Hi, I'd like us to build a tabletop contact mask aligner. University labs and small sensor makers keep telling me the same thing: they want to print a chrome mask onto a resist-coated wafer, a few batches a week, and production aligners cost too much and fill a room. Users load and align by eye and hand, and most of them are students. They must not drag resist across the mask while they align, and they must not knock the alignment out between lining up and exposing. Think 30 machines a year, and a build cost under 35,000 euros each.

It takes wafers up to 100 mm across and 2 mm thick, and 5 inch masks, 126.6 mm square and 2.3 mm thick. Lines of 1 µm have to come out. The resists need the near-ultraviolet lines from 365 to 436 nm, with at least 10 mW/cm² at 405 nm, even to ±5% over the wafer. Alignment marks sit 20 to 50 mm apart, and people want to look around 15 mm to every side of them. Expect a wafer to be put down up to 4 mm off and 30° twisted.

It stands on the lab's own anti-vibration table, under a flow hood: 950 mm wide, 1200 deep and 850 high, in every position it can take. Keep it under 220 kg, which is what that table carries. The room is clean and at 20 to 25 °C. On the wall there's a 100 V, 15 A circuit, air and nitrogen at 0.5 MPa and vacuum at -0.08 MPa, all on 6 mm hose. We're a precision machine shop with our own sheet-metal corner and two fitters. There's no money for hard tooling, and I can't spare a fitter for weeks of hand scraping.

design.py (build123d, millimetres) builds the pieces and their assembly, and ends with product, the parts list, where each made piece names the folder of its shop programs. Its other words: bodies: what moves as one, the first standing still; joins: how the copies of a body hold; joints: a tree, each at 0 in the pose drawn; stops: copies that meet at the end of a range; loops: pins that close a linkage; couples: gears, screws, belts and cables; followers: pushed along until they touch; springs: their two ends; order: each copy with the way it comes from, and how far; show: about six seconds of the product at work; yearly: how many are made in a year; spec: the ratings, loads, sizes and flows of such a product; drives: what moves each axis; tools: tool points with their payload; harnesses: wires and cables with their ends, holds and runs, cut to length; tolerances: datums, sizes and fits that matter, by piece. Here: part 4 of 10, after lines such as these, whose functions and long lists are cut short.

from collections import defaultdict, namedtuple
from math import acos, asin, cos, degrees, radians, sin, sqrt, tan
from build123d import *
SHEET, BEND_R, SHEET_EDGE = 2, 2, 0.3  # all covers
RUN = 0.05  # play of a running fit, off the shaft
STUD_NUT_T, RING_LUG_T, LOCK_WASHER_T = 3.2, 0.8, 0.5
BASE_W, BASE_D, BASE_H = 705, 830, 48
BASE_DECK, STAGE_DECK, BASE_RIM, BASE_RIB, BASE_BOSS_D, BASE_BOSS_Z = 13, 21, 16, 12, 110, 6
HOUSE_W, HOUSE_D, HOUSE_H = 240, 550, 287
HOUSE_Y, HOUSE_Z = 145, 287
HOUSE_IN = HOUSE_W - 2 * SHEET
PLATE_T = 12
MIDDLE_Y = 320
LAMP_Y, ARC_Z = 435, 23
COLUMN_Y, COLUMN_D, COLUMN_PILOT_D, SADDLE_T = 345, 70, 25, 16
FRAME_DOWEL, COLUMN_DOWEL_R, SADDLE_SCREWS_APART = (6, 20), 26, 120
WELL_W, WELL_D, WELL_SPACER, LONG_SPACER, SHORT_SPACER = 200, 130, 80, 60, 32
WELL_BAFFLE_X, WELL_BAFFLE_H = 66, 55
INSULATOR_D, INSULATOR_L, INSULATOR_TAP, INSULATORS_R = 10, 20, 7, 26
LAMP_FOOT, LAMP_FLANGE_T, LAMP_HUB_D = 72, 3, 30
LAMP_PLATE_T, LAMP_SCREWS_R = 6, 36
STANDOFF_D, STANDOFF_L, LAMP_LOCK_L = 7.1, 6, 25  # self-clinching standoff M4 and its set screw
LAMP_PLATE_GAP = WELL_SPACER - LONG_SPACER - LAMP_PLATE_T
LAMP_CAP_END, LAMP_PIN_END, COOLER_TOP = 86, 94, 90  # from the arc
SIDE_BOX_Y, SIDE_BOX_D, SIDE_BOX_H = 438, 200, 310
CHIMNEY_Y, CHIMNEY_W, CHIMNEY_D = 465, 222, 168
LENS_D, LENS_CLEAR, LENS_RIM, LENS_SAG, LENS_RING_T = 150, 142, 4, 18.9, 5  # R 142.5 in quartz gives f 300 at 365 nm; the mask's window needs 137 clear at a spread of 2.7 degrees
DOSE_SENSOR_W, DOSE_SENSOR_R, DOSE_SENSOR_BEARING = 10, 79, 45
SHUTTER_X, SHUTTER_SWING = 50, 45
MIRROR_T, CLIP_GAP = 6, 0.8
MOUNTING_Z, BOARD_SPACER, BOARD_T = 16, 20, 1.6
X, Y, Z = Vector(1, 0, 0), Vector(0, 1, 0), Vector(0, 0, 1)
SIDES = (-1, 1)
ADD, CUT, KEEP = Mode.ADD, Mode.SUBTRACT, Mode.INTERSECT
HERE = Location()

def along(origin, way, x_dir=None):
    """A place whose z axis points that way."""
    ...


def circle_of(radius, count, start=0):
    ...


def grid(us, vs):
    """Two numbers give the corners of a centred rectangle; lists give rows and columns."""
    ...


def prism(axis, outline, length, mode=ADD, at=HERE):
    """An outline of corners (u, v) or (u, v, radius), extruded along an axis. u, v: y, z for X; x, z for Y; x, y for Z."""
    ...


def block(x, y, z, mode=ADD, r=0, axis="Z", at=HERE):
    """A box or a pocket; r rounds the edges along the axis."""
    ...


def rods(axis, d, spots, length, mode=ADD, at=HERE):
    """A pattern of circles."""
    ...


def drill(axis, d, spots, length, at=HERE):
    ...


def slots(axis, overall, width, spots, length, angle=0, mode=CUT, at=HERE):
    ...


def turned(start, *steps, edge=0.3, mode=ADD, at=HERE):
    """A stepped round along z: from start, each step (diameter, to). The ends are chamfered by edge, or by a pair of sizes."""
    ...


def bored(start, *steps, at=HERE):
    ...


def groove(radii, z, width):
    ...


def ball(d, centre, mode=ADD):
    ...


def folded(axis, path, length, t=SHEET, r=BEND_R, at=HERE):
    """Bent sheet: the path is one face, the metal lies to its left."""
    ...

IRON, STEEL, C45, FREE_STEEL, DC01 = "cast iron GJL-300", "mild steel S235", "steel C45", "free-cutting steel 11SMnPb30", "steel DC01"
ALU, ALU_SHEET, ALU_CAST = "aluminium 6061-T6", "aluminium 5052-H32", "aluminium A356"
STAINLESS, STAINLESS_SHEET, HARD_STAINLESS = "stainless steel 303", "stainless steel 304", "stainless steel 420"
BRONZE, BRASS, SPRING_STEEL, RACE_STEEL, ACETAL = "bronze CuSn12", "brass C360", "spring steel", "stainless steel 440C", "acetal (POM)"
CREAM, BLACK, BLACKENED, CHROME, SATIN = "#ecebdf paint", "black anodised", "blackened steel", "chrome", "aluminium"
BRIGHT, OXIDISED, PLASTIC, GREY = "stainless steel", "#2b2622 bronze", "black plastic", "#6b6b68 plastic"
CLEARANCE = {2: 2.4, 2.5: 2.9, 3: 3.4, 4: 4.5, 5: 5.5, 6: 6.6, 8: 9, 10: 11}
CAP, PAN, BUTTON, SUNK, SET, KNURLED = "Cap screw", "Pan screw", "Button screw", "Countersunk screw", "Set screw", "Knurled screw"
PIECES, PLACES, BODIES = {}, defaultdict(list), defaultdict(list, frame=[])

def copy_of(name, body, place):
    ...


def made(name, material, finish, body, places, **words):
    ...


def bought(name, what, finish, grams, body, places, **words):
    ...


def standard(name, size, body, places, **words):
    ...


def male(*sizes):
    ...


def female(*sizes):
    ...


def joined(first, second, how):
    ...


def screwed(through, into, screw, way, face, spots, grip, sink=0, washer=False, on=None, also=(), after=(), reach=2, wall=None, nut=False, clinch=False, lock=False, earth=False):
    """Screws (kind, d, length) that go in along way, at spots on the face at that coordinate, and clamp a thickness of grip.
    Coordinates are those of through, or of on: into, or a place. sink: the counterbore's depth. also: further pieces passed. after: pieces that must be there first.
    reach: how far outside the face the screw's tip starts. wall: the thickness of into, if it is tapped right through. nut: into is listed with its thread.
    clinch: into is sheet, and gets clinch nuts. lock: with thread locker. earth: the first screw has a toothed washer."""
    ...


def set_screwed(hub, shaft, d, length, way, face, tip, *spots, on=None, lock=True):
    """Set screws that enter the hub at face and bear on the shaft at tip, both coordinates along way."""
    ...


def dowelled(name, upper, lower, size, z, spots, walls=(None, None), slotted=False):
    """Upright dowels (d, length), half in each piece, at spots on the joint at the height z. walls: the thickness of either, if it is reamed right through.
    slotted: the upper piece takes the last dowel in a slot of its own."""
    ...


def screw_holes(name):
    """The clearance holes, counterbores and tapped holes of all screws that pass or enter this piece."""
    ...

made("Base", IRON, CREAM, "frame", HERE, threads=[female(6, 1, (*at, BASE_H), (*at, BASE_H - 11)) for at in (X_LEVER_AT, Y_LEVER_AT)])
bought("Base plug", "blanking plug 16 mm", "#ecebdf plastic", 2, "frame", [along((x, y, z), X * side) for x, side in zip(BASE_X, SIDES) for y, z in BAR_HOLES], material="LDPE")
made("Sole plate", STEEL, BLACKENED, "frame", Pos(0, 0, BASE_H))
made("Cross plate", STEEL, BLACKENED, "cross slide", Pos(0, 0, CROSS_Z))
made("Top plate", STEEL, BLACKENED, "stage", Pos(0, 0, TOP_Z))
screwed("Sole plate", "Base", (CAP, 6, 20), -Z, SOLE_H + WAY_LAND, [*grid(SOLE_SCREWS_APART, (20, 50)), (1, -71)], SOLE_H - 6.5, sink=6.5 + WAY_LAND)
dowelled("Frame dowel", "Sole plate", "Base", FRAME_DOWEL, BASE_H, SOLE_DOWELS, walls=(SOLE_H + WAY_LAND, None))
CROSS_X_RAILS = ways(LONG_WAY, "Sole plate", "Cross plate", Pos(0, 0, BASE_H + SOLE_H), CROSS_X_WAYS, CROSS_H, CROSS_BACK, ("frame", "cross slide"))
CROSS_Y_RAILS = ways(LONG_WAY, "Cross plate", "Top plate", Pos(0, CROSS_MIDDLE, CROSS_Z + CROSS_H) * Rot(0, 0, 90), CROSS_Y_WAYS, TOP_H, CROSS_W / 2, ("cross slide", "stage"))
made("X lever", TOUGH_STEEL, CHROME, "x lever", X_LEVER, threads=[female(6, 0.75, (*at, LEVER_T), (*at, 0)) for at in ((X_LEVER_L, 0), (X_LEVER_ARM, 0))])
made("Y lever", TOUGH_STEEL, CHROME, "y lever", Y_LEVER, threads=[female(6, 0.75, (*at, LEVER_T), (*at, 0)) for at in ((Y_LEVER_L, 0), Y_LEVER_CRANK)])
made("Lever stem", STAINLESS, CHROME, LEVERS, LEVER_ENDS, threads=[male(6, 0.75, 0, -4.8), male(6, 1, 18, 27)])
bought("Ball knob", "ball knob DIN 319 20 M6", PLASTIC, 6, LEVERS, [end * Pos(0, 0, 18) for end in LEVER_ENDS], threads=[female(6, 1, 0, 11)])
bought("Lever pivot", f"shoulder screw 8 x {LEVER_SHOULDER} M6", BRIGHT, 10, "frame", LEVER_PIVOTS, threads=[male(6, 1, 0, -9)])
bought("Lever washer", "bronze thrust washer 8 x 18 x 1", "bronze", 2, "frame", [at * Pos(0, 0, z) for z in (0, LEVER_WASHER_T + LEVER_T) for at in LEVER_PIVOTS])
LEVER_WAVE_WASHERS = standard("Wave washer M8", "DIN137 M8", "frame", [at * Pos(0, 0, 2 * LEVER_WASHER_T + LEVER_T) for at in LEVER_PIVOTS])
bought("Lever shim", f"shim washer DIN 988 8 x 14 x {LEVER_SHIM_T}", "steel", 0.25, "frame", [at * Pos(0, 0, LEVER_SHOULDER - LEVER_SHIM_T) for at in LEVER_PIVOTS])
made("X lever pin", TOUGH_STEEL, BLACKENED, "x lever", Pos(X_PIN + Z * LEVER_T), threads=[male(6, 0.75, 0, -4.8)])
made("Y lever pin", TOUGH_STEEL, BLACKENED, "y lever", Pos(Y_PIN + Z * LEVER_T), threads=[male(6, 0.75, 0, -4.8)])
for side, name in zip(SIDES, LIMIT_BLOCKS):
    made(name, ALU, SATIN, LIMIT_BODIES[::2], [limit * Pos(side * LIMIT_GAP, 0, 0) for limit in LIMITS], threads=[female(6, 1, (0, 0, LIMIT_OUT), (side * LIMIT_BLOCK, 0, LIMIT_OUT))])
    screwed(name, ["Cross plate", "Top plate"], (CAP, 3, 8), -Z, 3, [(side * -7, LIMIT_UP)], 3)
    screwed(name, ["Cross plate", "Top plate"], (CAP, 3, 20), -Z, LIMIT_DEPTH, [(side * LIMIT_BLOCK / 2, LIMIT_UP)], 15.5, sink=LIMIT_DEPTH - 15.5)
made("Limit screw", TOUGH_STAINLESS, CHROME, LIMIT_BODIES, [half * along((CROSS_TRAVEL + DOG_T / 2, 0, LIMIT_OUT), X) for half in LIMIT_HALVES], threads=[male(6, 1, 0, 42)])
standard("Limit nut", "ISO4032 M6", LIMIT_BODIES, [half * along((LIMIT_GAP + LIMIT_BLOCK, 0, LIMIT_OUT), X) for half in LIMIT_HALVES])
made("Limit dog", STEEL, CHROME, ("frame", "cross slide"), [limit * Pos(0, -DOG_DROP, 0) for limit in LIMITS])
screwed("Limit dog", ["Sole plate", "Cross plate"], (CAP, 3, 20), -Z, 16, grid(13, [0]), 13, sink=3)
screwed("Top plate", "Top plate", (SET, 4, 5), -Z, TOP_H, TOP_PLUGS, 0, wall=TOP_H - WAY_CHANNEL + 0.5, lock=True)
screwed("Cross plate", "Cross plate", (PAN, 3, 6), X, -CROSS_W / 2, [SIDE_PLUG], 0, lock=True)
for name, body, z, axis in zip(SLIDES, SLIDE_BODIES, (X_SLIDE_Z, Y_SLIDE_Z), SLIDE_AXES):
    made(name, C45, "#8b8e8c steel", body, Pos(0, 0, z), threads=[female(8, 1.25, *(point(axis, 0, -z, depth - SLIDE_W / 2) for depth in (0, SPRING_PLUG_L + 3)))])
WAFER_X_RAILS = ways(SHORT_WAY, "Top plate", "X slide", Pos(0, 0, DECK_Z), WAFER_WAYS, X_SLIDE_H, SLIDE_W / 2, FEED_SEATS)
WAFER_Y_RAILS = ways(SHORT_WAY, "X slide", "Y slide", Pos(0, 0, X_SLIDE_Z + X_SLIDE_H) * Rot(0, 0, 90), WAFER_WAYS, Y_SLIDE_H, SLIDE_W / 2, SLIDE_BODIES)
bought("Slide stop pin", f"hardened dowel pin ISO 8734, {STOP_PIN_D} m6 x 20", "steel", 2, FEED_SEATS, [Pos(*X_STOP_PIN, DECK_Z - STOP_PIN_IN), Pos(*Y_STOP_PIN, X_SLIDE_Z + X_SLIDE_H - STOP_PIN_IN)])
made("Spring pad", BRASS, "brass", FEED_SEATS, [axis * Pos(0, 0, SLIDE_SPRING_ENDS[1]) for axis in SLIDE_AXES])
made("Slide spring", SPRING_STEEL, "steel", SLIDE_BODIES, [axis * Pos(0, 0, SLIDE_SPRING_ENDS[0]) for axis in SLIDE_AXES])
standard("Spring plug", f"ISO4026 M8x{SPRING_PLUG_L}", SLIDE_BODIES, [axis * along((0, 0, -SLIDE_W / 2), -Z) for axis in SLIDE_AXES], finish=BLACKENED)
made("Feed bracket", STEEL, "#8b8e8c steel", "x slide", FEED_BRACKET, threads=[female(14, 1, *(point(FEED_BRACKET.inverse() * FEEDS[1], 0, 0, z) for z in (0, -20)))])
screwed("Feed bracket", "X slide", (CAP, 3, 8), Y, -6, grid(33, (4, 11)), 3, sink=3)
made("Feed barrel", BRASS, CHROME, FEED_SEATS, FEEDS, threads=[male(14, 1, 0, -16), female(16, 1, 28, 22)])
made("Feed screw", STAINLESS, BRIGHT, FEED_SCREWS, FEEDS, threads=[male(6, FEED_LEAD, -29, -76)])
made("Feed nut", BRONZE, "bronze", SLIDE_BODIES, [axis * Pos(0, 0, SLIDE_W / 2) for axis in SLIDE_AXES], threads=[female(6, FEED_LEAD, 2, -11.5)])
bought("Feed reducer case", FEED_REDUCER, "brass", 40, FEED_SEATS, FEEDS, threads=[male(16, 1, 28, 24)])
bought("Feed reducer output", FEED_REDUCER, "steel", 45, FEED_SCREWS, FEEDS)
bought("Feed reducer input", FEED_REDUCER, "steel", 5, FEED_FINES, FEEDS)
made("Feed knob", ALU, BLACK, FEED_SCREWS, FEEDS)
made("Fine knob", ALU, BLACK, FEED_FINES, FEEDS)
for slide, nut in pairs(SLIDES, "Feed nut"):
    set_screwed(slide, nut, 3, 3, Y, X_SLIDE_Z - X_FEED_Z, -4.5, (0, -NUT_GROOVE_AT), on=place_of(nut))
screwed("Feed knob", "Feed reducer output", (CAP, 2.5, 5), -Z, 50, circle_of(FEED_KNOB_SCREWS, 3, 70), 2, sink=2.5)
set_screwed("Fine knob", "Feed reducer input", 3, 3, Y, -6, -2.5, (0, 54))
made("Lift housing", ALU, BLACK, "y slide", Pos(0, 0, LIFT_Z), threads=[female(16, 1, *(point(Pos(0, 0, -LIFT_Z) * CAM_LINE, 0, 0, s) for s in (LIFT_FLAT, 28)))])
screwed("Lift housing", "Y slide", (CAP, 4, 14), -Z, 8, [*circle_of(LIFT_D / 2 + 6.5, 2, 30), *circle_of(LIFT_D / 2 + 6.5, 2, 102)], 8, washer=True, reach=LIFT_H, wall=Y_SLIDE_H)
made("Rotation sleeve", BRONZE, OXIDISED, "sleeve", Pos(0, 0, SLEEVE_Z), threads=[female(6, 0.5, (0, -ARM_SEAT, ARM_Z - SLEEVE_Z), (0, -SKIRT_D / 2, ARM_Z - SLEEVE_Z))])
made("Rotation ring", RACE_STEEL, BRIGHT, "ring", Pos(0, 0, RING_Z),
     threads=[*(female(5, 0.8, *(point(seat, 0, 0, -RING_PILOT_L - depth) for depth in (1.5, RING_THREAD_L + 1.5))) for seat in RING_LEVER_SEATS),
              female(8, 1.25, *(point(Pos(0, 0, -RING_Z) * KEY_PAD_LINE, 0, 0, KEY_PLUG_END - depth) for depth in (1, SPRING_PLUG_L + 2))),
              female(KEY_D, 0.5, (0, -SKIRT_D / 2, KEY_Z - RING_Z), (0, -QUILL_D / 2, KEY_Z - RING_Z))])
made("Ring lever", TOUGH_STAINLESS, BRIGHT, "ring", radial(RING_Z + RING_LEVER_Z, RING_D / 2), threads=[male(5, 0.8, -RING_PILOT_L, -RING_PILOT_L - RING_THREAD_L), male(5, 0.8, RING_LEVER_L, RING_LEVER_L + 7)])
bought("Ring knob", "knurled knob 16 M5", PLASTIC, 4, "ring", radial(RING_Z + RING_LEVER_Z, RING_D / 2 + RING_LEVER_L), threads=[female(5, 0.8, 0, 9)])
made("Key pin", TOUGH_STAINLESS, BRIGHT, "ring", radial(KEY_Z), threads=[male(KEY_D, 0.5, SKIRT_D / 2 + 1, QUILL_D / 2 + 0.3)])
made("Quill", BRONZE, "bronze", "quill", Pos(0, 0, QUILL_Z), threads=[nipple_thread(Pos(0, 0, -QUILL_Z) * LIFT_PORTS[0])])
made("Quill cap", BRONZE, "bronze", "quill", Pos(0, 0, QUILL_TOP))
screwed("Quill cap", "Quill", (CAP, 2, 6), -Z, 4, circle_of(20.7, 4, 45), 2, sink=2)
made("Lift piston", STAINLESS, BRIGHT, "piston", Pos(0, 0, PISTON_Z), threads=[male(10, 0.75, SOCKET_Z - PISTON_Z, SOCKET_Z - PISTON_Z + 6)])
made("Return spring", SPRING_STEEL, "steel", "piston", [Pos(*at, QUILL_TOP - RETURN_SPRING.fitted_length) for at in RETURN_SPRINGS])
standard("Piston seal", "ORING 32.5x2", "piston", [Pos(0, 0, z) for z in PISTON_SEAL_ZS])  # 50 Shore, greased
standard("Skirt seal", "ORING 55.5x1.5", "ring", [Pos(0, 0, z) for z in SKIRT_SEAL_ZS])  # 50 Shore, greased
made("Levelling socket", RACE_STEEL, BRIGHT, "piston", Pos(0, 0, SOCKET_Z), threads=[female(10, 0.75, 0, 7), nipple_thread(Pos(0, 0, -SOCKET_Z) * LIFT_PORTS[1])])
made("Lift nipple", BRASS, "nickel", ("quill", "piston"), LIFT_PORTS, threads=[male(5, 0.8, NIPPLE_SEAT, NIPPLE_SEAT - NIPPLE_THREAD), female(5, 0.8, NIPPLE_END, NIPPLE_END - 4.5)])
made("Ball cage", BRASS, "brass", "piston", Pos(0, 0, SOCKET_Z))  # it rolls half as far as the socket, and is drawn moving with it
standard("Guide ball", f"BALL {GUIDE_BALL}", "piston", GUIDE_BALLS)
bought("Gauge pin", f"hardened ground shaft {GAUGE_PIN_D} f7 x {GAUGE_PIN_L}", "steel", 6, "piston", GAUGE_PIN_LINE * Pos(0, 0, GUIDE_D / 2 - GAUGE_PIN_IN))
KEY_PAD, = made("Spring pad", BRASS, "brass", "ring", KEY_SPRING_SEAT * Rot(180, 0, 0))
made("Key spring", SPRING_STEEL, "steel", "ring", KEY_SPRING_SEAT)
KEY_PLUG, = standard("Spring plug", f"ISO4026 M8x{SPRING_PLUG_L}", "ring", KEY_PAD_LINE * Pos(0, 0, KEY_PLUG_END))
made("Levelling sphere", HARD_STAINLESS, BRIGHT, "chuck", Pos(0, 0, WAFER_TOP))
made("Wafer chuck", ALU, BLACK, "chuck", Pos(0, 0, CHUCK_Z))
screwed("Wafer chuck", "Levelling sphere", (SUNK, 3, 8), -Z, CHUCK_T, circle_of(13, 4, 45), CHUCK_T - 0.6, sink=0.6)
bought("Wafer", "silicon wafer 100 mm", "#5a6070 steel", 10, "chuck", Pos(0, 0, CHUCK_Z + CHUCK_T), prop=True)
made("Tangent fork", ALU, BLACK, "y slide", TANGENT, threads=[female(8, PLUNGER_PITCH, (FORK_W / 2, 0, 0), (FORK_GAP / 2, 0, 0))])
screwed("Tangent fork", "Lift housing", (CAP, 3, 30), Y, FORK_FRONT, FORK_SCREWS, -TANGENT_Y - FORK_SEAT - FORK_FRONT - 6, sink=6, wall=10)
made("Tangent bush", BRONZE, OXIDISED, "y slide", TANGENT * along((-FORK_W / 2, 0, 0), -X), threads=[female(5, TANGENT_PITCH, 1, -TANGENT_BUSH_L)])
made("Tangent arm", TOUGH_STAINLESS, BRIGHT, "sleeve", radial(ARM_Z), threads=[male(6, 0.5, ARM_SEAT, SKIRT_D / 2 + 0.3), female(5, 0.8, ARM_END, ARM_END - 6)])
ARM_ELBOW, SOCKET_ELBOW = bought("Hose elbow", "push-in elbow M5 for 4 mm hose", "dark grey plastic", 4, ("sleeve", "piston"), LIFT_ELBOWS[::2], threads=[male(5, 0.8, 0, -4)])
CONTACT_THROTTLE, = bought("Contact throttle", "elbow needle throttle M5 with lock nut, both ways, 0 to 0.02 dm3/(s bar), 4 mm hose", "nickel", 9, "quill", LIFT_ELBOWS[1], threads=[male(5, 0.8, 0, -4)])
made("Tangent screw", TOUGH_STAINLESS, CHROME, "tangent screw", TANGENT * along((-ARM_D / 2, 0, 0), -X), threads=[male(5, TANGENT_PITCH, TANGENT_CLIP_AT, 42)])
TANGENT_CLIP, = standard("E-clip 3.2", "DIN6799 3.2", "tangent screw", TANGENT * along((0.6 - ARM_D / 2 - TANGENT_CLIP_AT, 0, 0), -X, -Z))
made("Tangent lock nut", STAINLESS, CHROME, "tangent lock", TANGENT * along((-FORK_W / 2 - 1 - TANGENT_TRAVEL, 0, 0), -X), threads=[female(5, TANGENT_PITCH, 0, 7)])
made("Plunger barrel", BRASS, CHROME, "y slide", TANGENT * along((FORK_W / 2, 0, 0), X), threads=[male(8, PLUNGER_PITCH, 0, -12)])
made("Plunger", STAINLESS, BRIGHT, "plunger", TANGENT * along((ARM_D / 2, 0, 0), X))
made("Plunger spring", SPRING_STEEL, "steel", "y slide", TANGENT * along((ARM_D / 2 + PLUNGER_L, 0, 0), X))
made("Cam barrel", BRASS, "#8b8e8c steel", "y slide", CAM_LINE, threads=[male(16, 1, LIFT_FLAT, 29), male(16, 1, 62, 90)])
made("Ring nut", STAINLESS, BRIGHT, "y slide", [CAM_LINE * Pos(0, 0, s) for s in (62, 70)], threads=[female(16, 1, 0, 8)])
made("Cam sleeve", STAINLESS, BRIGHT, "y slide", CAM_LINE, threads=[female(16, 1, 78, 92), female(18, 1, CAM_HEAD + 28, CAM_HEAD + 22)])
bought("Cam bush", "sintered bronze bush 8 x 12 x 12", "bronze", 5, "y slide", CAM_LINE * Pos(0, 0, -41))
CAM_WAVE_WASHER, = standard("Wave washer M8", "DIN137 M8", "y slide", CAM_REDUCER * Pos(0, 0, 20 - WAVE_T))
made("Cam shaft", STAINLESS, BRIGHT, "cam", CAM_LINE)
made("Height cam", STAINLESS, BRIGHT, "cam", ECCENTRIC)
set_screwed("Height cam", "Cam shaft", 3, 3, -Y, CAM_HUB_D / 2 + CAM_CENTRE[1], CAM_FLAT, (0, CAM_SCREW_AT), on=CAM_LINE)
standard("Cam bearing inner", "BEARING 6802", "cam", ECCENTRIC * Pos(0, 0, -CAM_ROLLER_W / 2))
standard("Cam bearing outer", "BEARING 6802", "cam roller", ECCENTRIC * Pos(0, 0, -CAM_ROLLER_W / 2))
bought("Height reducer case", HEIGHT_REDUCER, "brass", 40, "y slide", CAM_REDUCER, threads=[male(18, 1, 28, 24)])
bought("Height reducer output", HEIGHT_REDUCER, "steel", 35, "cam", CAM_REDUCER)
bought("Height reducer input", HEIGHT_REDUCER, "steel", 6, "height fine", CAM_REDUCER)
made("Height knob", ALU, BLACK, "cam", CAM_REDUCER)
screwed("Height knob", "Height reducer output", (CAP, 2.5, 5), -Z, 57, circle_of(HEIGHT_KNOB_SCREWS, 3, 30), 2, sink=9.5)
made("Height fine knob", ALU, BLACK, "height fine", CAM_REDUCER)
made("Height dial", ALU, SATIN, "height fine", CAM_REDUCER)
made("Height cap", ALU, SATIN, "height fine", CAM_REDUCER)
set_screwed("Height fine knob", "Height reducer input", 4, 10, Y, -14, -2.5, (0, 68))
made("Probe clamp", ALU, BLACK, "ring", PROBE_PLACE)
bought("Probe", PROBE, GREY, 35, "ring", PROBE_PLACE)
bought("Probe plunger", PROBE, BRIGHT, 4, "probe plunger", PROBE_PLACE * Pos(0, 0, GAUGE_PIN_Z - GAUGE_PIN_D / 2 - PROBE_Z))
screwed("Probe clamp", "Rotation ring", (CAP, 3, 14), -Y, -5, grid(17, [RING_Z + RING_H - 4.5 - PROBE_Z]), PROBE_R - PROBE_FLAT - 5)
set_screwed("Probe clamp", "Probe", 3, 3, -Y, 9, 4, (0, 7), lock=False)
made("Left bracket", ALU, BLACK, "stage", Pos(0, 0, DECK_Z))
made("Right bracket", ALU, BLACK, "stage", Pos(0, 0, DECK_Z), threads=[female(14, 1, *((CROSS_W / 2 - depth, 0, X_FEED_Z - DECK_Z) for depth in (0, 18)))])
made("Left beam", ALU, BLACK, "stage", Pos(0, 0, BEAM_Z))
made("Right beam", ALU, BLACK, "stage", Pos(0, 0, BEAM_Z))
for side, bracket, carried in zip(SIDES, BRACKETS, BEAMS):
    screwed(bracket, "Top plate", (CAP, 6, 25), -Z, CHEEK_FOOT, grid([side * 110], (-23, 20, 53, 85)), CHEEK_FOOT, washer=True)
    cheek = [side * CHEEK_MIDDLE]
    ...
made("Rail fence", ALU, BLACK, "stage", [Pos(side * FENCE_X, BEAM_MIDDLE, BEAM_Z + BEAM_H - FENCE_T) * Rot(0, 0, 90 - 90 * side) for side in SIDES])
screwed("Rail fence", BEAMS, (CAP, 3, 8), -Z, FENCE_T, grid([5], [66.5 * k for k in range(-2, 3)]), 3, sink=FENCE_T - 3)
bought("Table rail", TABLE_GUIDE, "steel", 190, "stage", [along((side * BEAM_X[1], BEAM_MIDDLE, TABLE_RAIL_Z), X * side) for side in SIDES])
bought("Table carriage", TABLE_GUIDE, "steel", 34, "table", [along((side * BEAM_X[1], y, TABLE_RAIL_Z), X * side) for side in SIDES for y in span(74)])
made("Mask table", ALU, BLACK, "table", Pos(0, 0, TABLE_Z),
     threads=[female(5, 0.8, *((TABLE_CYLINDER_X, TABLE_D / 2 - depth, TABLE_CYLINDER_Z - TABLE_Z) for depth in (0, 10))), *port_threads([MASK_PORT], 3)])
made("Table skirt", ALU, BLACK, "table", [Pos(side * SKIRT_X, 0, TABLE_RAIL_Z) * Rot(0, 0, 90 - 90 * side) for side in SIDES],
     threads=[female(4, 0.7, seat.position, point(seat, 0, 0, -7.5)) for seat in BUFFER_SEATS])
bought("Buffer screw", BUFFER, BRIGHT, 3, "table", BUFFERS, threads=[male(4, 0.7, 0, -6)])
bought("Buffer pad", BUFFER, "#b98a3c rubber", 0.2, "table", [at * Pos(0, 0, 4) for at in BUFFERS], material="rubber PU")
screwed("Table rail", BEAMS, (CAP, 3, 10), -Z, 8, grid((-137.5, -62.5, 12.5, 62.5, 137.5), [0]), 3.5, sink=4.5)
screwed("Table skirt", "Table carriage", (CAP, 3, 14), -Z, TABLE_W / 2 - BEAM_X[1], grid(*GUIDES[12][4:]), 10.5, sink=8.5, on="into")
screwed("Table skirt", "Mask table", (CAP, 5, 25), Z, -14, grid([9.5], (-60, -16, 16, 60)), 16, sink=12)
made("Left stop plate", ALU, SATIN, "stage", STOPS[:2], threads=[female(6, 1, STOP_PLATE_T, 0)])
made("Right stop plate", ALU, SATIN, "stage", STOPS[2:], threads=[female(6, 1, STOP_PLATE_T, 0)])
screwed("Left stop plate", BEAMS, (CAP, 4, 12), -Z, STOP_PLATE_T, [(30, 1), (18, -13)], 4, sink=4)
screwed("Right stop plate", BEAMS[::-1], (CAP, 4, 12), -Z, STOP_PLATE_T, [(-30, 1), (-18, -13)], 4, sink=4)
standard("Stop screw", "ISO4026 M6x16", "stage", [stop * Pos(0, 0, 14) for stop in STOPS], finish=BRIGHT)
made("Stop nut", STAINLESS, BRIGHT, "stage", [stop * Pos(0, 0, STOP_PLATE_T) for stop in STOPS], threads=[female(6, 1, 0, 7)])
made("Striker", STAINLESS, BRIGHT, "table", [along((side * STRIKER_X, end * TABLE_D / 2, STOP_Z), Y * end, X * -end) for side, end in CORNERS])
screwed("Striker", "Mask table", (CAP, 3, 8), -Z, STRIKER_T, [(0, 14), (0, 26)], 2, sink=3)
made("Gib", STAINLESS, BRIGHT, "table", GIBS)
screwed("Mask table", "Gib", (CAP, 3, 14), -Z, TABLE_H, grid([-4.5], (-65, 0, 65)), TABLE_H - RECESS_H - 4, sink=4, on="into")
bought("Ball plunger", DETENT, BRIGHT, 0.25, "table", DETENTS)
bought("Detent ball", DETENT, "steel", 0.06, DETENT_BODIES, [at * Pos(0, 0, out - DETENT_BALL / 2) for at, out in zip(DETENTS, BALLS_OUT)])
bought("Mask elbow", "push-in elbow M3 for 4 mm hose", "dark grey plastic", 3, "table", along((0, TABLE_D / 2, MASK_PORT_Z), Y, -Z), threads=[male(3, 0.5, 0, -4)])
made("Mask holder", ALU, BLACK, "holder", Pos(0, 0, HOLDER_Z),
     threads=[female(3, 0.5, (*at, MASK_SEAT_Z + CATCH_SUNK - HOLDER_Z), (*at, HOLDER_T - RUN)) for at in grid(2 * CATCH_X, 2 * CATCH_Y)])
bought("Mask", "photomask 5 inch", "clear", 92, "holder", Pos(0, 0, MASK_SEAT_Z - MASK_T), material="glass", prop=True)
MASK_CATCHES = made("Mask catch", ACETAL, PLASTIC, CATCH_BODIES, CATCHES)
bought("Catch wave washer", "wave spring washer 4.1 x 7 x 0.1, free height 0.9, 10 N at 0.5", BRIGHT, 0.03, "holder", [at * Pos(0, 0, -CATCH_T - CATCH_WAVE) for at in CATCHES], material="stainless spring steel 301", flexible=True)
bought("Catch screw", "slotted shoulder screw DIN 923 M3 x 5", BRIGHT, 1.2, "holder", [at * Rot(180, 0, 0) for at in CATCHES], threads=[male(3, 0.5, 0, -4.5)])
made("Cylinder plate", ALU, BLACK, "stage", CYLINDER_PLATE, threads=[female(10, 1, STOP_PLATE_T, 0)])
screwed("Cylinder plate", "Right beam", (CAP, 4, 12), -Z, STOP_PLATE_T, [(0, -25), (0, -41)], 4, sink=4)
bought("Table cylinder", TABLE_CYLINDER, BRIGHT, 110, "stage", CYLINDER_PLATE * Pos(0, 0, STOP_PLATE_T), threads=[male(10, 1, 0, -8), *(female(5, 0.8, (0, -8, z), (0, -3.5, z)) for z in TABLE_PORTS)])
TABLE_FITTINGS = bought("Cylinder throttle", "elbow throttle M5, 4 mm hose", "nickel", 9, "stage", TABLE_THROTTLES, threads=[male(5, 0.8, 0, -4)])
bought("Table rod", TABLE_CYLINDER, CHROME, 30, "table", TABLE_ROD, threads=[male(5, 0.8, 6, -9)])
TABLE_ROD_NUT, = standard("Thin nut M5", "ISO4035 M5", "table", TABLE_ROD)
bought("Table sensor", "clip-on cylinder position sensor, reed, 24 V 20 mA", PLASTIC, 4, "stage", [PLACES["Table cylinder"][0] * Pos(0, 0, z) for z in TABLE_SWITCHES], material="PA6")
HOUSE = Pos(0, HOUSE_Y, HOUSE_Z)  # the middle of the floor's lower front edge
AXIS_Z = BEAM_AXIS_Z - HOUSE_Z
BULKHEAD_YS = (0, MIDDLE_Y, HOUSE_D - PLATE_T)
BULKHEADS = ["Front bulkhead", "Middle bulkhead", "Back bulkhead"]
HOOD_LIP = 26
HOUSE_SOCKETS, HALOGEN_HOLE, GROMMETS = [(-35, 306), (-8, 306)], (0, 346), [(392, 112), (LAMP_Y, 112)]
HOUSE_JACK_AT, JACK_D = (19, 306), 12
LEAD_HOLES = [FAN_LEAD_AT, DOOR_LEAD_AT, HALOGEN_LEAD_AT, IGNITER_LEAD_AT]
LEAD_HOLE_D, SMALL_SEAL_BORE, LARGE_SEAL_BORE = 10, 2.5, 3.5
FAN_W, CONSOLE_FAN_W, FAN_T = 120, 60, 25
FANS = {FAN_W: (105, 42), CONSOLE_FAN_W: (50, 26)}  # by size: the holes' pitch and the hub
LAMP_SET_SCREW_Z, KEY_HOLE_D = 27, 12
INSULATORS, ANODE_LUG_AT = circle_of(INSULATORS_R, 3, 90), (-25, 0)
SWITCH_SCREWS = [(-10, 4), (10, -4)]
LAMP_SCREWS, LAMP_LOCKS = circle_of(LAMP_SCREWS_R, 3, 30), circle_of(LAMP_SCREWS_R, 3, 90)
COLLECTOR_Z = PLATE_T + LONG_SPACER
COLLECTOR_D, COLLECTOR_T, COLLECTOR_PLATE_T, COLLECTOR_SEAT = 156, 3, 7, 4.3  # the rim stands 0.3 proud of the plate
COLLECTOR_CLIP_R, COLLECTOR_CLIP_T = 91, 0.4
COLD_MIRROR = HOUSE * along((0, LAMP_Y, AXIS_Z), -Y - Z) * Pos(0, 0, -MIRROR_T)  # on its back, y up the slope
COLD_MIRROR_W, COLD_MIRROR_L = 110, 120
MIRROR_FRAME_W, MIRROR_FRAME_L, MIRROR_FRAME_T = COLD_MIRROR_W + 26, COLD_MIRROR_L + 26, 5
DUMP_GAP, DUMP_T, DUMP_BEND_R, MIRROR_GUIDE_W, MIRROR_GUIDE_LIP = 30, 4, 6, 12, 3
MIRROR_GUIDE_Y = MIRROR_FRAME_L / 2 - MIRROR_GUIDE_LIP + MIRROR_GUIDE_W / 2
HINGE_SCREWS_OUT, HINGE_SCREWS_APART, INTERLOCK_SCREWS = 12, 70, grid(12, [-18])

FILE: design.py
def make_lamp_holder():
    """The anode cap's heat sink and terminal; z = 0 on the lamp plate."""
    with BuildPart() as part:
        low, top = INSULATOR_L - 13.5, LAMP_SET_SCREW_Z + 4
        turned(low, (40, INSULATOR_L), (2 * INSULATORS_R + 12, INSULATOR_L + LAMP_FLANGE_T), (LAMP_HUB_D, top))
        for k in range(3):
            groove((10, 20), INSULATOR_L - 1.5 - 4.5 * k, 3)
        bored(low, (10, LONG_SPACER + ARC_Z - LAMP_FOOT), (13, top))
        screw_holes("Lamp holder")
    return part.part


def make_lamp_insulator():
    with BuildPart() as part:
        turned(0, (INSULATOR_D, INSULATOR_L))
        bored(0, (4, INSULATOR_TAP))
        bored(INSULATOR_L - INSULATOR_TAP, (4, INSULATOR_L))
    return part.part


def make_lamp_plate():
    """Three screws draw it down on springs: one tilts the arc sideways, all three set its height, by 3 mm each way. Three set screws between them lock it."""
    with BuildPart() as part:
        turned(0, (2 * LAMP_SCREWS_R + 12, LAMP_PLATE_T), edge=0.5)
        bored(0, (12, LAMP_PLATE_T))
        screw_holes("Lamp plate")
    return part.part


def make_grommet(hole, blind=False):
    """Sits in a sheet that lies from z = 0 upward."""
    with BuildPart() as part:
        turned(-2, (hole + 3, 0), (hole, SHEET), (hole + 3, SHEET + 2), edge=1)
        bored(-2, (hole - 3, SHEET if blind else SHEET + 2))
    return part.part


def make_lead_seal(bore):
    """Closes round a lead in the middle bulkhead, so that no light gets past the shutter."""
    with BuildPart() as part:
        turned(-2, (LEAD_HOLE_D + 4, 0), (LEAD_HOLE_D, PLATE_T), (LEAD_HOLE_D + 2, PLATE_T + 2), edge=1)
        bored(-2, (bore, PLATE_T + 2))
    return part.part


def make_earth_tab():
    with BuildPart() as part:
        turned(0, (9, RING_LUG_T), edge=0)
        folded("X", [(0, 0), (7, 0), (7, 10)], 6.3, t=RING_LUG_T, r=RING_LUG_T)
        screw_holes("Earth tab")
    return part.part


def make_interlock_bracket():
    with BuildPart() as part:
        folded("X", [(62, 0), (0, 0), (0, -26)], 24)
        slots("Y", 6, CLEARANCE[3], INTERLOCK_SCREWS, (0, SHEET))  # to set the switch against the door
        screw_holes("Interlock bracket")
    return part.part


def make_fan_guard(w, name):
    with BuildPart() as part:
        block(w, w, (0, SHEET), r=5)
        for radius in range(w // 2 - 8, 5, -8):
            groove((radius, radius + 6), 0, 2 * SHEET)
        for angle in (45, 135):
            block(w, 3, (0, SHEET), at=Rot(0, 0, angle))
        screw_holes(name)
    return part.part


def make_mercury_lamp():
    """Its origin is the arc."""
    with BuildPart() as part:
        turned(-LAMP_FOOT, (13, -48), (10, 62), (13, LAMP_CAP_END), (5, LAMP_PIN_END))
        ball(29, (0, 0, 0))
    return part.part


def make_lamp_cooler():
    """Screwed on the lamp's upper pin; its fins keep the cap and the lead's lug cool."""
    with BuildPart() as part:
        low = COOLER_TOP - 14
        turned(low, (22, COOLER_TOP))
        for k in range(3):
            groove((8, 11), low + 3 + 4 * k, 2)
        bored(low, (13.2, LAMP_CAP_END), (5, COOLER_TOP))
    return part.part


def make_collector():
    """An ellipsoid with the arc, its origin, in one focus and the homogeniser in the other."""
    with BuildPart() as part:
        focus = (AXIS_Z - ARC_Z + LAMP_Y - MIDDLE_Y) / 2
        major, rim = focus + 22, COLLECTOR_Z + COLLECTOR_SEAT - ARC_Z
        minor = sqrt(major**2 - focus**2)
        with BuildSketch(Plane.XZ):
            with Locations((0, focus)):
                Ellipse(minor + COLLECTOR_T, major + COLLECTOR_T)
            with Locations((0, rim)):
                Rectangle(COLLECTOR_D, COLLECTOR_T, align=(Align.CENTER, Align.MIN))
            with Locations((0, focus)):
                Ellipse(minor, major, mode=CUT)
            with Locations((20, rim + COLLECTOR_T)):
                Rectangle(70, 90, align=(Align.MIN, Align.MAX), mode=KEEP)
        revolve(axis=Axis.Z)
        drill("Y", 8, [(0, 0)], (0, COLLECTOR_D / 2))  # sight hole, toward the arc window
    return part.part


def make_collector_plate():
    with BuildPart() as part:
        block(190, 170, (0, COLLECTOR_PLATE_T), r=8)
        bored(0, (146, COLLECTOR_SEAT), (COLLECTOR_D + 0.5, COLLECTOR_PLATE_T))
        screw_holes("Collector plate")
    return part.part


def make_collector_clip():
    """A leaf that reaches along -x over the collector's rim. Drawn flat: the rim lifts it by 0.3, and it presses with 13 N."""
    with BuildPart() as part:
        block((COLLECTOR_D / 2 - 4 - COLLECTOR_CLIP_R, 5), 10, (0, COLLECTOR_CLIP_T), r=2)
        screw_holes("Collector clip")
    return part.part


def make_mirror_clip():
    """Its origin is at the foot of the mirror's edge; the lip reaches along -x, and presses on a silicone pad."""
    with BuildPart() as part:
        lip = MIRROR_T + CLIP_GAP
        prism("Y", [(0.2, 0), (9, 0), (9, MIRROR_T + 3), (-3, MIRROR_T + 3), (-3, lip), (0.2, lip)], 12)
        screw_holes("Mirror clip")
    return part.part


def make_mirror_bracket():
    """Stands off behind the cold mirror, takes the light that this passes, and sheds its heat to the fan's air and the back bulkhead. Its origin is behind the mirror's centre."""
    with BuildPart() as part:
        back, level = HOUSE_Y + HOUSE_D - PLATE_T - DUMP_T - COLD_MIRROR.position.Y, DUMP_GAP * sqrt(2)
        folded("X", [(-38, level + 38), (back, level - back), (back, -98)], MIRROR_FRAME_W, t=DUMP_T, r=DUMP_BEND_R)
        screw_holes("Mirror bracket")
    return part.part


def make_mirror_guide():
    """The mirror's frame slides in its groove, which opens toward -y; z = 0 at the mirror's back."""
    with BuildPart() as part:
        inner = -MIRROR_GUIDE_W / 2
        block(MIRROR_FRAME_W, MIRROR_GUIDE_W, (-DUMP_GAP, MIRROR_GUIDE_LIP))
        block(MIRROR_FRAME_W, (inner, inner + MIRROR_GUIDE_LIP + 0.5), (-MIRROR_FRAME_T - 0.3, 0), CUT)
        screw_holes("Mirror guide")
    return part.part


def make_mirror_frame():
    """Open behind the cold mirror. It is drawn out through the lamp door by its tab, and leaves 74 mm to lift the lamp."""
    with BuildPart() as part:
        x, y = MIRROR_FRAME_W / 2, MIRROR_FRAME_L / 2
        prism("Z", [(-x, -y, 1), (x, -y, 1), (x, -18, 5), (x + 30, -18, 10), (x + 30, 18, 10), (x, 18, 5), (x, y, 1), (-x, y, 1)], (-MIRROR_FRAME_T, 0))
        block(COLD_MIRROR_W - 12, COLD_MIRROR_L - 8, (-MIRROR_FRAME_T, 0), CUT, r=12)
        drill("Z", 20, [(x + 13, 0)], (-MIRROR_FRAME_T, 0))
        screw_holes("Mirror frame")
    return part.part


def make_homogeniser_cell():
    with BuildPart() as part:
        turned(0, (56, 4), (38, 23))
        bored(0, (32.1, 20.1), (28, 23))
        screw_holes("Homogeniser cell")
    return part.part


def make_collimator():
    """Its flat face looks at the homogeniser, whose exit lies in its focus."""
    with BuildPart() as part:
        vertex = (0, LENS_RIM + LENS_SAG)
        with BuildSketch(Plane.XZ):
            with BuildLine():
                Polyline(vertex, (0, 0), (LENS_D / 2, 0), (LENS_D / 2, LENS_RIM), (LENS_CLEAR / 2, LENS_RIM))
                TangentArc(vertex, (LENS_CLEAR / 2, LENS_RIM), tangent=(1, 0))
            make_face()
        revolve(axis=Axis.Z)
    return part.part


def make_lens_ring():
    """Carries the dose sensor outside the lens's opening, in a corner of the homogeniser's square field."""
    with BuildPart() as part:
        turned(0, (LENS_D + 24, LENS_RING_T), edge=0)
        bored(0, (LENS_CLEAR + 1, LENS_RING_T))
        screw_holes("Lens ring")
    return part.part


def make_shutter_solenoid():
    with BuildPart() as part:
        turned(-24, (36, 0), edge=1)
        bored(-20, (12, -8), (6, 0))
        screw_holes("Shutter solenoid")
    return part.part


def make_shutter_rotor():
    with BuildPart() as part:
        turned(RUN - 20, (11.5, -8 - RUN), (6 - RUN, 2), (12, PLATE_T + 4))
        block(7, 7, (PLATE_T + 4, PLATE_T + 4.9), r=1)
        screw_holes("Shutter rotor")
    return part.part


def make_shutter_blade():
    with BuildPart() as part:
        slots("Z", SHUTTER_X + 16, 16, [(-SHUTTER_X / 2, 0)], (0, 1), mode=ADD)
        rods("Z", 42, [(-SHUTTER_X, 0)], (0, 1))
        block(7.1, 7.1, (0, 1), CUT, r=0.8)
    return part.part


def make_fan(w, name):
    with BuildPart() as part:
        block(w, w, (0, FAN_T), r=5)
        bored(0, (w - 4, FAN_T))
        rods("Z", FANS[w][1], [(0, 0)], (FAN_T - 4, FAN_T))
        for angle in (0, 90):
            block(w - 2, 5, (FAN_T - 3, FAN_T), at=Rot(0, 0, angle))
        rods("Z", 8 - RUN, [(0, 0)], (6, FAN_T))
        screw_holes(name)
    return part.part


def make_fan_rotor(w):
    with BuildPart() as part:
        hub = FANS[w][1]
        turned(2, (hub, FAN_T - 4 - RUN), edge=1)
        for k in range(7):
            block((hub / 2 - 3, w / 2 - 4), hub / 2, 1.2, at=Rot(0, 0, 360 * k / 7) * Pos(0, 0, 11) * Rot(35, 0, 0))
        bored(6 - RUN, (8, FAN_T))
    return part.part

def spacers(name, places, lower, upper, grips=(SHEET, SHEET), sinks=(0, 0), earth=False):
    """Hexagon spacers between two pieces, with a screw from each end."""
    length = {"Well spacer": WELL_SPACER, "Long spacer": LONG_SPACER, "Short spacer": SHORT_SPACER, "Board spacer": BOARD_SPACER}[name]
    PIECES[name] = dict(bought=f"hexagon spacer M4 x {length}", finish="nickel", grams=length * 0.4, threads=[female(4, 0.7, 0, 9), female(4, 0.7, length, length - 9)])
    names = [copy_of(name, "frame", place) for place in places]
    for piece, way, face, grip, sink in zip((lower, upper), (Z, -Z), (-grips[0] - sinks[0], length + grips[1] + sinks[1]), grips, sinks):
        screwed(piece, names, (PAN, 4, 8) if grip <= SHEET else (CAP, 4, 14), way, face, [(0, 0)], grip, sink, on="into", nut=True, earth=earth)
    return names


def fan(name, w, rating, grams, wall, place):
    """Blows out through a sheet; four screws pass its guard and its frame. The rotor is a body of its own."""
    what, holes = f"axial fan {w} x {FAN_T} with brushless motor, 24 V {rating}", grid(FANS[w][0], FANS[w][0])
    bought(name, what, PLASTIC, grams, "frame", place)
    bought(f"{name} rotor", what, PLASTIC, grams / 2, name.lower(), place)
    bought(f"{name} guard", f"finger guard for a {w} mm fan", "zinc steel", grams / 3, "frame", place * Pos(0, 0, -SHEET))
    screwed(f"{name} guard", wall, (CAP, 4, 35), Z, 0, holes, SHEET + FAN_T, also=[name], clinch=True)


def mirror_clips(mirror, w, length, body, seat, corner=0, **fastening):
    """One clip and its pad at the middle of each edge, or of each cut corner."""
    PIECES["Mirror clip"] = dict(folder="mirror_clip", material=ALU, finish=BLACK)
    PIECES["Mirror pad"] = dict(bought="self-adhesive silicone pad 10 x 3 x 1", finish="black rubber", grams=0.04, material="silicone")
    if corner:
        edges = [mirror * Pos(u * (w - corner) / 2, v * (length - corner) / 2) * Rot(0, 0, v * (90 - 45 * u)) for u, v in grid(2, 2)]
    else:
        edges = [mirror * Rot(0, 0, 90 * k) * Pos((length if k % 2 else w) / 2, 0, 0) for k in range(4)]
    cushions, clips = ([copy_of(name, body, edge * at) for edge in edges] for name, at in (("Mirror pad", Pos(-1.5, 0, MIRROR_T - 0.1)), ("Mirror clip", HERE)))
    screwed(clips, seat, (CAP, 3, 14), -Z, MIRROR_T + 3, [(5, 0)], MIRROR_T + 3, **fastening)
    joined(cushions, clips, "glue")
    return cushions, clips


def micro_switch(name, body, places, rollers):
    """Switches and their rollers, each roller a body of its own."""
    what = "roller micro switch 24 V 1 A, metal case"
    bought(name, what, "zinc steel", 15, body, places)
    bought("Switch roller", what, "steel", 1, rollers, places)


made("Column", STEEL, CREAM, "frame", Pos(0, COLUMN_Y, BASE_H))
made("Saddle", STEEL, CREAM, "frame", Pos(0, COLUMN_Y, HOUSE_Z - SADDLE_T))
made("House floor", ALU, CREAM, "frame", HOUSE, threads=[*(female(16, 1.5, (*at, 0), (*at, PLATE_T)) for at in HOUSE_SOCKETS), female(JACK_D, 1, (*HOUSE_JACK_AT, 0), (*HOUSE_JACK_AT, PLATE_T))])
screwed("Base", "Column", (CAP, 10, 45), Z, BASE_BOSS_Z - BASE_H, circle_of(24, 4, 45), 28, sink=14, on="into")
screwed("Saddle", "Column", (CAP, 8, 25), -Z, SADDLE_T, circle_of(24, 4, 45), 7, sink=9)
screwed("Saddle", "House floor", (CAP, 8, 25), Z, 0, grid(SADDLE_SCREWS_APART, (-35, 60)), SADDLE_T - 8, sink=8, reach=90, wall=PLATE_T)
# The column's pilots place the lamp house, and four dowels aim it at the wafer.
dowelled("Frame dowel", "Column", "Base", FRAME_DOWEL, BASE_H, [(0, COLUMN_Y + COLUMN_DOWEL_R)])
dowelled("Frame dowel", "Saddle", "Column", FRAME_DOWEL, HOUSE_Z - SADDLE_T, [(0, COLUMN_Y + COLUMN_DOWEL_R)], walls=(SADDLE_T, None))
dowelled("Frame dowel", "House floor", "Saddle", FRAME_DOWEL, HOUSE_Z, grid(SADDLE_SCREWS_APART, [COLUMN_Y]), walls=(PLATE_T, SADDLE_T))
made("Hood", DC01, CREAM, "frame", HOUSE, inside="black paint")
made("Lap strip", DC01, "black paint", "frame", HOUSE * along((HOUSE_IN / 2 - SHEET, (MIDDLE_Y + HOUSE_D) / 2, HOUSE_H - HOOD_LIP), X))
screwed("Hood", "Lap strip", (PAN, 3, 6), -Z, 2 * SHEET, grid(140, [6]), SHEET, on="into", wall=SHEET)
made("Side panel", DC01, CREAM, "frame", HOUSE * Pos(HOUSE_IN / 2, 0, 0))
for wall, y in zip(BULKHEADS, BULKHEAD_YS):
    middle = [y + PLATE_T / 2]
    made(wall, ALU, BLACK if y == MIDDLE_Y else CREAM, "frame", HOUSE * Pos(0, y, PLATE_T))
    screwed("House floor", wall, (CAP, 6, 20), Z, 0, grid((-85, -30, 30, 85), middle), PLATE_T, earth=y > MIDDLE_Y)
    screwed("Hood", wall, (PAN, 4, 8), X, -HOUSE_W / 2, grid(middle, (45, 135, HOUSE_H - 14)), SHEET, earth=y > MIDDLE_Y)
    screwed("Hood", wall, (PAN, 4, 8), -X, HOUSE_W / 2, grid(middle, [HOUSE_H - 14]), SHEET)
    screwed("Side panel", wall, (PAN, 4, 8), -X, SHEET, grid(middle, (45, 235)), SHEET, earth=y > MIDDLE_Y)
made("Front plate", ALU, CREAM, "frame", HOUSE)
screwed("Front plate", "Front bulkhead", (CAP, 8, 25), Y, -PLATE_T, grid(212, (23, 257)), PLATE_T, washer=True, wall=PLATE_T)
made("Cable hanger", DC01, CREAM, "frame", Pos(-62, COLUMN_Y - 62, HOUSE_Z - SADDLE_T))
screwed("Cable hanger", "Saddle", (PAN, 4, 8), Z, -SHEET, grid([15], 16), SHEET)

SIDE_BOX = HOUSE * along((-HOUSE_W / 2 - LONG_SPACER - SHEET, SIDE_BOX_Y, HOUSE_H - SIDE_BOX_H / 2), X)
made("Side box", DC01, CREAM, "frame", SIDE_BOX)
made("Chimney", DC01, CREAM, "frame", HOUSE * along((0, CHIMNEY_Y, HOUSE_H + SHORT_SPACER + SHEET), -Z), inside="black paint")
made("Lamp well", DC01, CREAM, "frame", HOUSE * Pos(0, LAMP_Y, -WELL_SPACER - SHEET), inside="black paint")
made("Well baffle", DC01, "black paint", "frame", [HOUSE * Pos(side * WELL_BAFFLE_X, LAMP_Y, 0) * Rot(0, 0, 90 - 90 * side) for side in SIDES])
screwed("Well baffle", "House floor", (PAN, 4, 8), Z, -SHEET, grid([12], 80), SHEET, wall=PLATE_T)
made("Collector plate", ALU, BLACK, "frame", HOUSE * Pos(0, LAMP_Y, COLLECTOR_Z))
SIDE_BOX_SPACERS = spacers("Long spacer", [SIDE_BOX * Pos(u, v, SHEET) for u, v in grid((-70, 30), (-30, 100))], "Side box", "Hood", earth=True)
CHIMNEY_SPACERS = spacers("Short spacer", [HOUSE * Pos(x, CHIMNEY_Y + y, HOUSE_H) for x, y in grid(CHIMNEY_W - 20, CHIMNEY_D - 30)], "Hood", "Chimney", earth=True)
WELL_SPACERS = spacers("Well spacer", [HOUSE * Pos(x, LAMP_Y + y, -WELL_SPACER) for x, y in grid(120, 100)], "Lamp well", "House floor", (SHEET, 7), (0, 5), earth=True)
COLLECTOR_SPACERS = spacers("Long spacer", [HOUSE * Pos(x, LAMP_Y + y, PLATE_T) for x, y in grid(170, 150)], "House floor", "Collector plate", (7, 7), (5, 0))

ARC = HOUSE * Pos(0, LAMP_Y, ARC_Z)
LAMP_SEAT = HOUSE * Pos(0, LAMP_Y, -LONG_SPACER)
made("Lamp holder", BRASS, "nickel", "frame", LAMP_SEAT)
bought("Lamp insulator", f"steatite stand-off insulator {INSULATOR_D} x {INSULATOR_L}, M4", "white ceramic", 4, "frame", [LAMP_SEAT * Pos(*at, 0) for at in INSULATORS],
       threads=[female(4, 0.7, 0, INSULATOR_TAP), female(4, 0.7, INSULATOR_L, INSULATOR_L - INSULATOR_TAP)])
bought("Mercury lamp", "short-arc mercury lamp 60 V 500 W", "clear", 60, "frame", ARC, threads=[male(5, 0.8, LAMP_CAP_END, LAMP_PIN_END)])
bought("Collector", f"elliptical cold-light collector {COLLECTOR_D} mm with a sight hole", CHROME, 260, "frame", ARC * Rot(0, 0, -90), material="glass")
made("Lamp plate", ALU, BLACK, "frame", HOUSE * Pos(0, LAMP_Y, -LONG_SPACER - LAMP_PLATE_T))
screwed("Lamp plate", "Lamp insulator", (CAP, 4, 12), Z, -LAMP_PLATE_T, [(0, 0)], LAMP_PLATE_T, on="into", nut=True)
screwed("Lamp holder", "Lamp insulator", (PAN, 4, 8), -Z, INSULATOR_L + LAMP_FLANGE_T, [(0, 0)], LAMP_FLANGE_T, on="into", nut=True)
screwed("Lamp holder", "Lamp holder", (PAN, 4, 6), -Z, INSULATOR_L + LAMP_FLANGE_T + RING_LUG_T, [ANODE_LUG_AT], RING_LUG_T, wall=LAMP_FLANGE_T)  # clamps the anode lead's lug
screwed("Lamp well", "Lamp plate", (CAP, 4, 25), Z, 0, LAMP_SCREWS, SHEET + LAMP_PLATE_GAP, wall=LAMP_PLATE_T)
LOCK_SEATS = [HOUSE * along((x, LAMP_Y + y, -WELL_SPACER), -Z) for x, y in LAMP_LOCKS]
standard("Lamp lock standoff", f"STANDOFF M4x{STANDOFF_L}", "frame", LOCK_SEATS)
joined("Lamp lock standoff", "Lamp well", "press")
LAMP_LOCK_SCREWS = standard(f"Set screw M4x{LAMP_LOCK_L}", f"ISO4026 M4x{LAMP_LOCK_L}", "frame", [at * Pos(0, 0, LAMP_LOCK_L - LAMP_PLATE_GAP) for at in LOCK_SEATS], finish=BRIGHT)
made("Lamp spring", SPRING_STEEL, "steel", "frame", [HOUSE * Pos(x, LAMP_Y + y, -WELL_SPACER) for x, y in LAMP_SCREWS])
made("Lamp cooler", BRASS, "nickel", "frame", ARC, threads=[female(5, 0.8, COOLER_TOP, LAMP_CAP_END)])
LAMP_NUT, = standard("Thin nut M5", "ISO4035 M5", "frame", ARC * Pos(0, 0, COOLER_TOP + RING_LUG_T))
IGNITER = HOUSE * along((-HOUSE_W / 2, SIDE_BOX_Y - 20, 170), -X)
bought("Igniter", "igniter 4 kV for a 60 V 500 W mercury lamp", PLASTIC, 450, "frame", IGNITER)
screwed("Igniter", "Hood", (PAN, 4, 6), -Z, 2, grid(102, 40), 2, clinch=True)
bought("Grommet", "silicone grommet 9 x 12", "black rubber", 1, "frame", [HOUSE * along((-HOUSE_W / 2, y, z), X) for y, z in GROMMETS], material="silicone")
joined("Grommet", "Hood", "snap")
bought("Key hole plug", f"silicone blind grommet {KEY_HOLE_D}", "black rubber", 0.6, "frame", HOUSE * along((WELL_W / 2 - SHEET, LAMP_Y, LAMP_SET_SCREW_Z - LONG_SPACER), X), material="silicone")
joined("Key hole plug", "Lamp well", "snap")
LEAD_SEALS = ["Small lead seal", "Large lead seal"]
for name, bore, holes in zip(LEAD_SEALS, (SMALL_SEAL_BORE, LARGE_SEAL_BORE), (LEAD_HOLES[:2], LEAD_HOLES[2:])):
    bought(name, f"silicone sealing grommet {bore} x {LEAD_HOLE_D} x {PLATE_T}", "black rubber", 1.6, "frame", [HOUSE * along((x, MIDDLE_Y, PLATE_T + z), Y) for x, z in holes], material="silicone")
joined(LEAD_SEALS, "Middle bulkhead", "snap")
INTERLOCK = HOUSE * Pos(104, MIDDLE_Y + PLATE_T, 217)
made("Interlock bracket", DC01, "zinc steel", "frame", INTERLOCK)
micro_switch("Door switch", "frame", INTERLOCK * Pos(1, 46, 0) * Rot(0, 0, 90), "door roller")
screwed("Interlock bracket", "Middle bulkhead", (PAN, 3, 8), -Y, SHEET, INTERLOCK_SCREWS, SHEET)
screwed("Door switch", "Interlock bracket", (CAP, 3, 14), -Z, 10, SWITCH_SCREWS, 10, clinch=True)
bought("Thermostat", "bimetal thermostat, opens at 80 C, 24 V 1 A", PLASTIC, 8, "frame", HOUSE * along((55, MIDDLE_Y + PLATE_T, 250), Y))
screwed("Thermostat", "Middle bulkhead", (PAN, 3, 8), -Z, 2, grid(30, [0]), 2)
EARTH_LUG = HOUSE * Pos(-70, 270, PLATE_T)
bought("Earth tab", "earth tab 6.3 mm for an M4 screw", "nickel", 1, "frame", EARTH_LUG, material="brass C260")
screwed("Earth tab", "House floor", (PAN, 4, 8), -Z, RING_LUG_T, [(0, 0)], RING_LUG_T, earth=True)
set_screwed("Lamp holder", "Mercury lamp", 4, 5, -X, LAMP_HUB_D / 2, 6.5, (0, LAMP_SET_SCREW_Z), lock=False)
made("Collector clip", "stainless spring steel 301", BRIGHT, "frame",
     [HOUSE * Pos(0, LAMP_Y, COLLECTOR_Z + COLLECTOR_PLATE_T) * Rot(0, 0, angle) * Pos(COLLECTOR_CLIP_R, 0, 0) for angle in range(45, 360, 90)], flexible=True)
screwed("Collector clip", "Collector plate", (PAN, 4, 8), -Z, COLLECTOR_CLIP_T, [(0, 0)], COLLECTOR_CLIP_T, wall=COLLECTOR_PLATE_T)
made("Mirror bracket", ALU_SHEET, BLACK, "frame", Pos(COLD_MIRROR.position))
made("Mirror guide", ALU, BLACK, "frame", [COLD_MIRROR * Rot(0, 0, turn) * Pos(0, MIRROR_GUIDE_Y, 0) for turn in (0, 180)])
made("Mirror frame", ALU_SHEET, BLACK, "frame", COLD_MIRROR)

screwed("Mirror bracket", "Mirror guide", (CAP, 4, 12), Z, -DUMP_GAP - DUMP_T, grid(90, [0]), DUMP_T, on="into")
for side in SIDES:  # the far screw stops the frame, the one at the door keeps it in
    screwed("Mirror guide-2", "Mirror guide-2", (KNURLED, 4, 8), X * -side, side * MIRROR_FRAME_W / 2, [(-2, -MIRROR_FRAME_T - 4)], 0, after=["Mirror frame"], lock=side < 0)
bought("Cold mirror", f"ultraviolet cold mirror {COLD_MIRROR_W} x {COLD_MIRROR_L} x {MIRROR_T}", CHROME, 175, "frame", COLD_MIRROR, material="glass")
COLD_CLIPS = mirror_clips(COLD_MIRROR, COLD_MIRROR_W, COLD_MIRROR_L, "frame", "Mirror frame", wall=MIRROR_FRAME_T)
screwed("Mirror bracket", "Back bulkhead", (CAP, 5, 12), Y, -DUMP_T, grid(100, (50, 68)), DUMP_T, on="into", wall=PLATE_T)
HOMOGENISER = HOUSE * along((0, MIDDLE_Y, AXIS_Z), -Y)
made("Homogeniser cell", ALU, BLACK, "frame", HOMOGENISER)
bought("Homogeniser", "quartz multi-facet homogeniser 32 x 20", "clear", 35, "frame", HOMOGENISER, material="glass")
screwed("Homogeniser cell", "Middle bulkhead", (CAP, 3, 10), -Z, 4, circle_of(23.5, 3, 90), 4)
bought("Collimator", f"quartz collimating lens {LENS_D} mm, f 300", "clear", 296, "frame", HOUSE * along((0, PLATE_T - 0.1, AXIS_Z), -Y), material="glass")
made("Lens ring", ALU_SHEET, BLACK, "frame", HOUSE * along((0, PLATE_T, AXIS_Z), Y))
screwed("Lens ring", "Front bulkhead", (CAP, 3, 10), -Z, LENS_RING_T, circle_of(LENS_D / 2 + 6, 4), LENS_RING_T)
bought("Dose sensor", "ultraviolet photodiode with attenuator in a flanged case, 5 V 1 mA", SATIN, 5, "frame",
       HOUSE * Pos(0, PLATE_T + LENS_RING_T, AXIS_Z) * Rot(0, -DOSE_SENSOR_BEARING, 0) * along((-DOSE_SENSOR_R, 0, 0), Y, Z))
screwed("Dose sensor", "Lens ring", (PAN, 3, 6), -Z, 2, grid(DOSE_SENSOR_W + 14, [0]), 2, wall=LENS_RING_T)
SHUTTER, SOLENOID = HOUSE * along((SHUTTER_X, MIDDLE_Y, AXIS_Z), Y), "rotary solenoid 24 V 8 W, 45 degrees, spring return"
bought("Shutter solenoid", SOLENOID, "zinc steel", 130, "frame", SHUTTER)
bought("Shutter rotor", SOLENOID, "steel", 25, "shutter", SHUTTER)
made("Shutter blade", STAINLESS_SHEET, BRIGHT, "shutter", SHUTTER * Pos(0, 0, PLATE_T + 4))
screwed("Middle bulkhead", "Shutter solenoid", (CAP, 3, 14), -Z, PLATE_T, grid([0], 26), 8.5, sink=3.5, on="into")
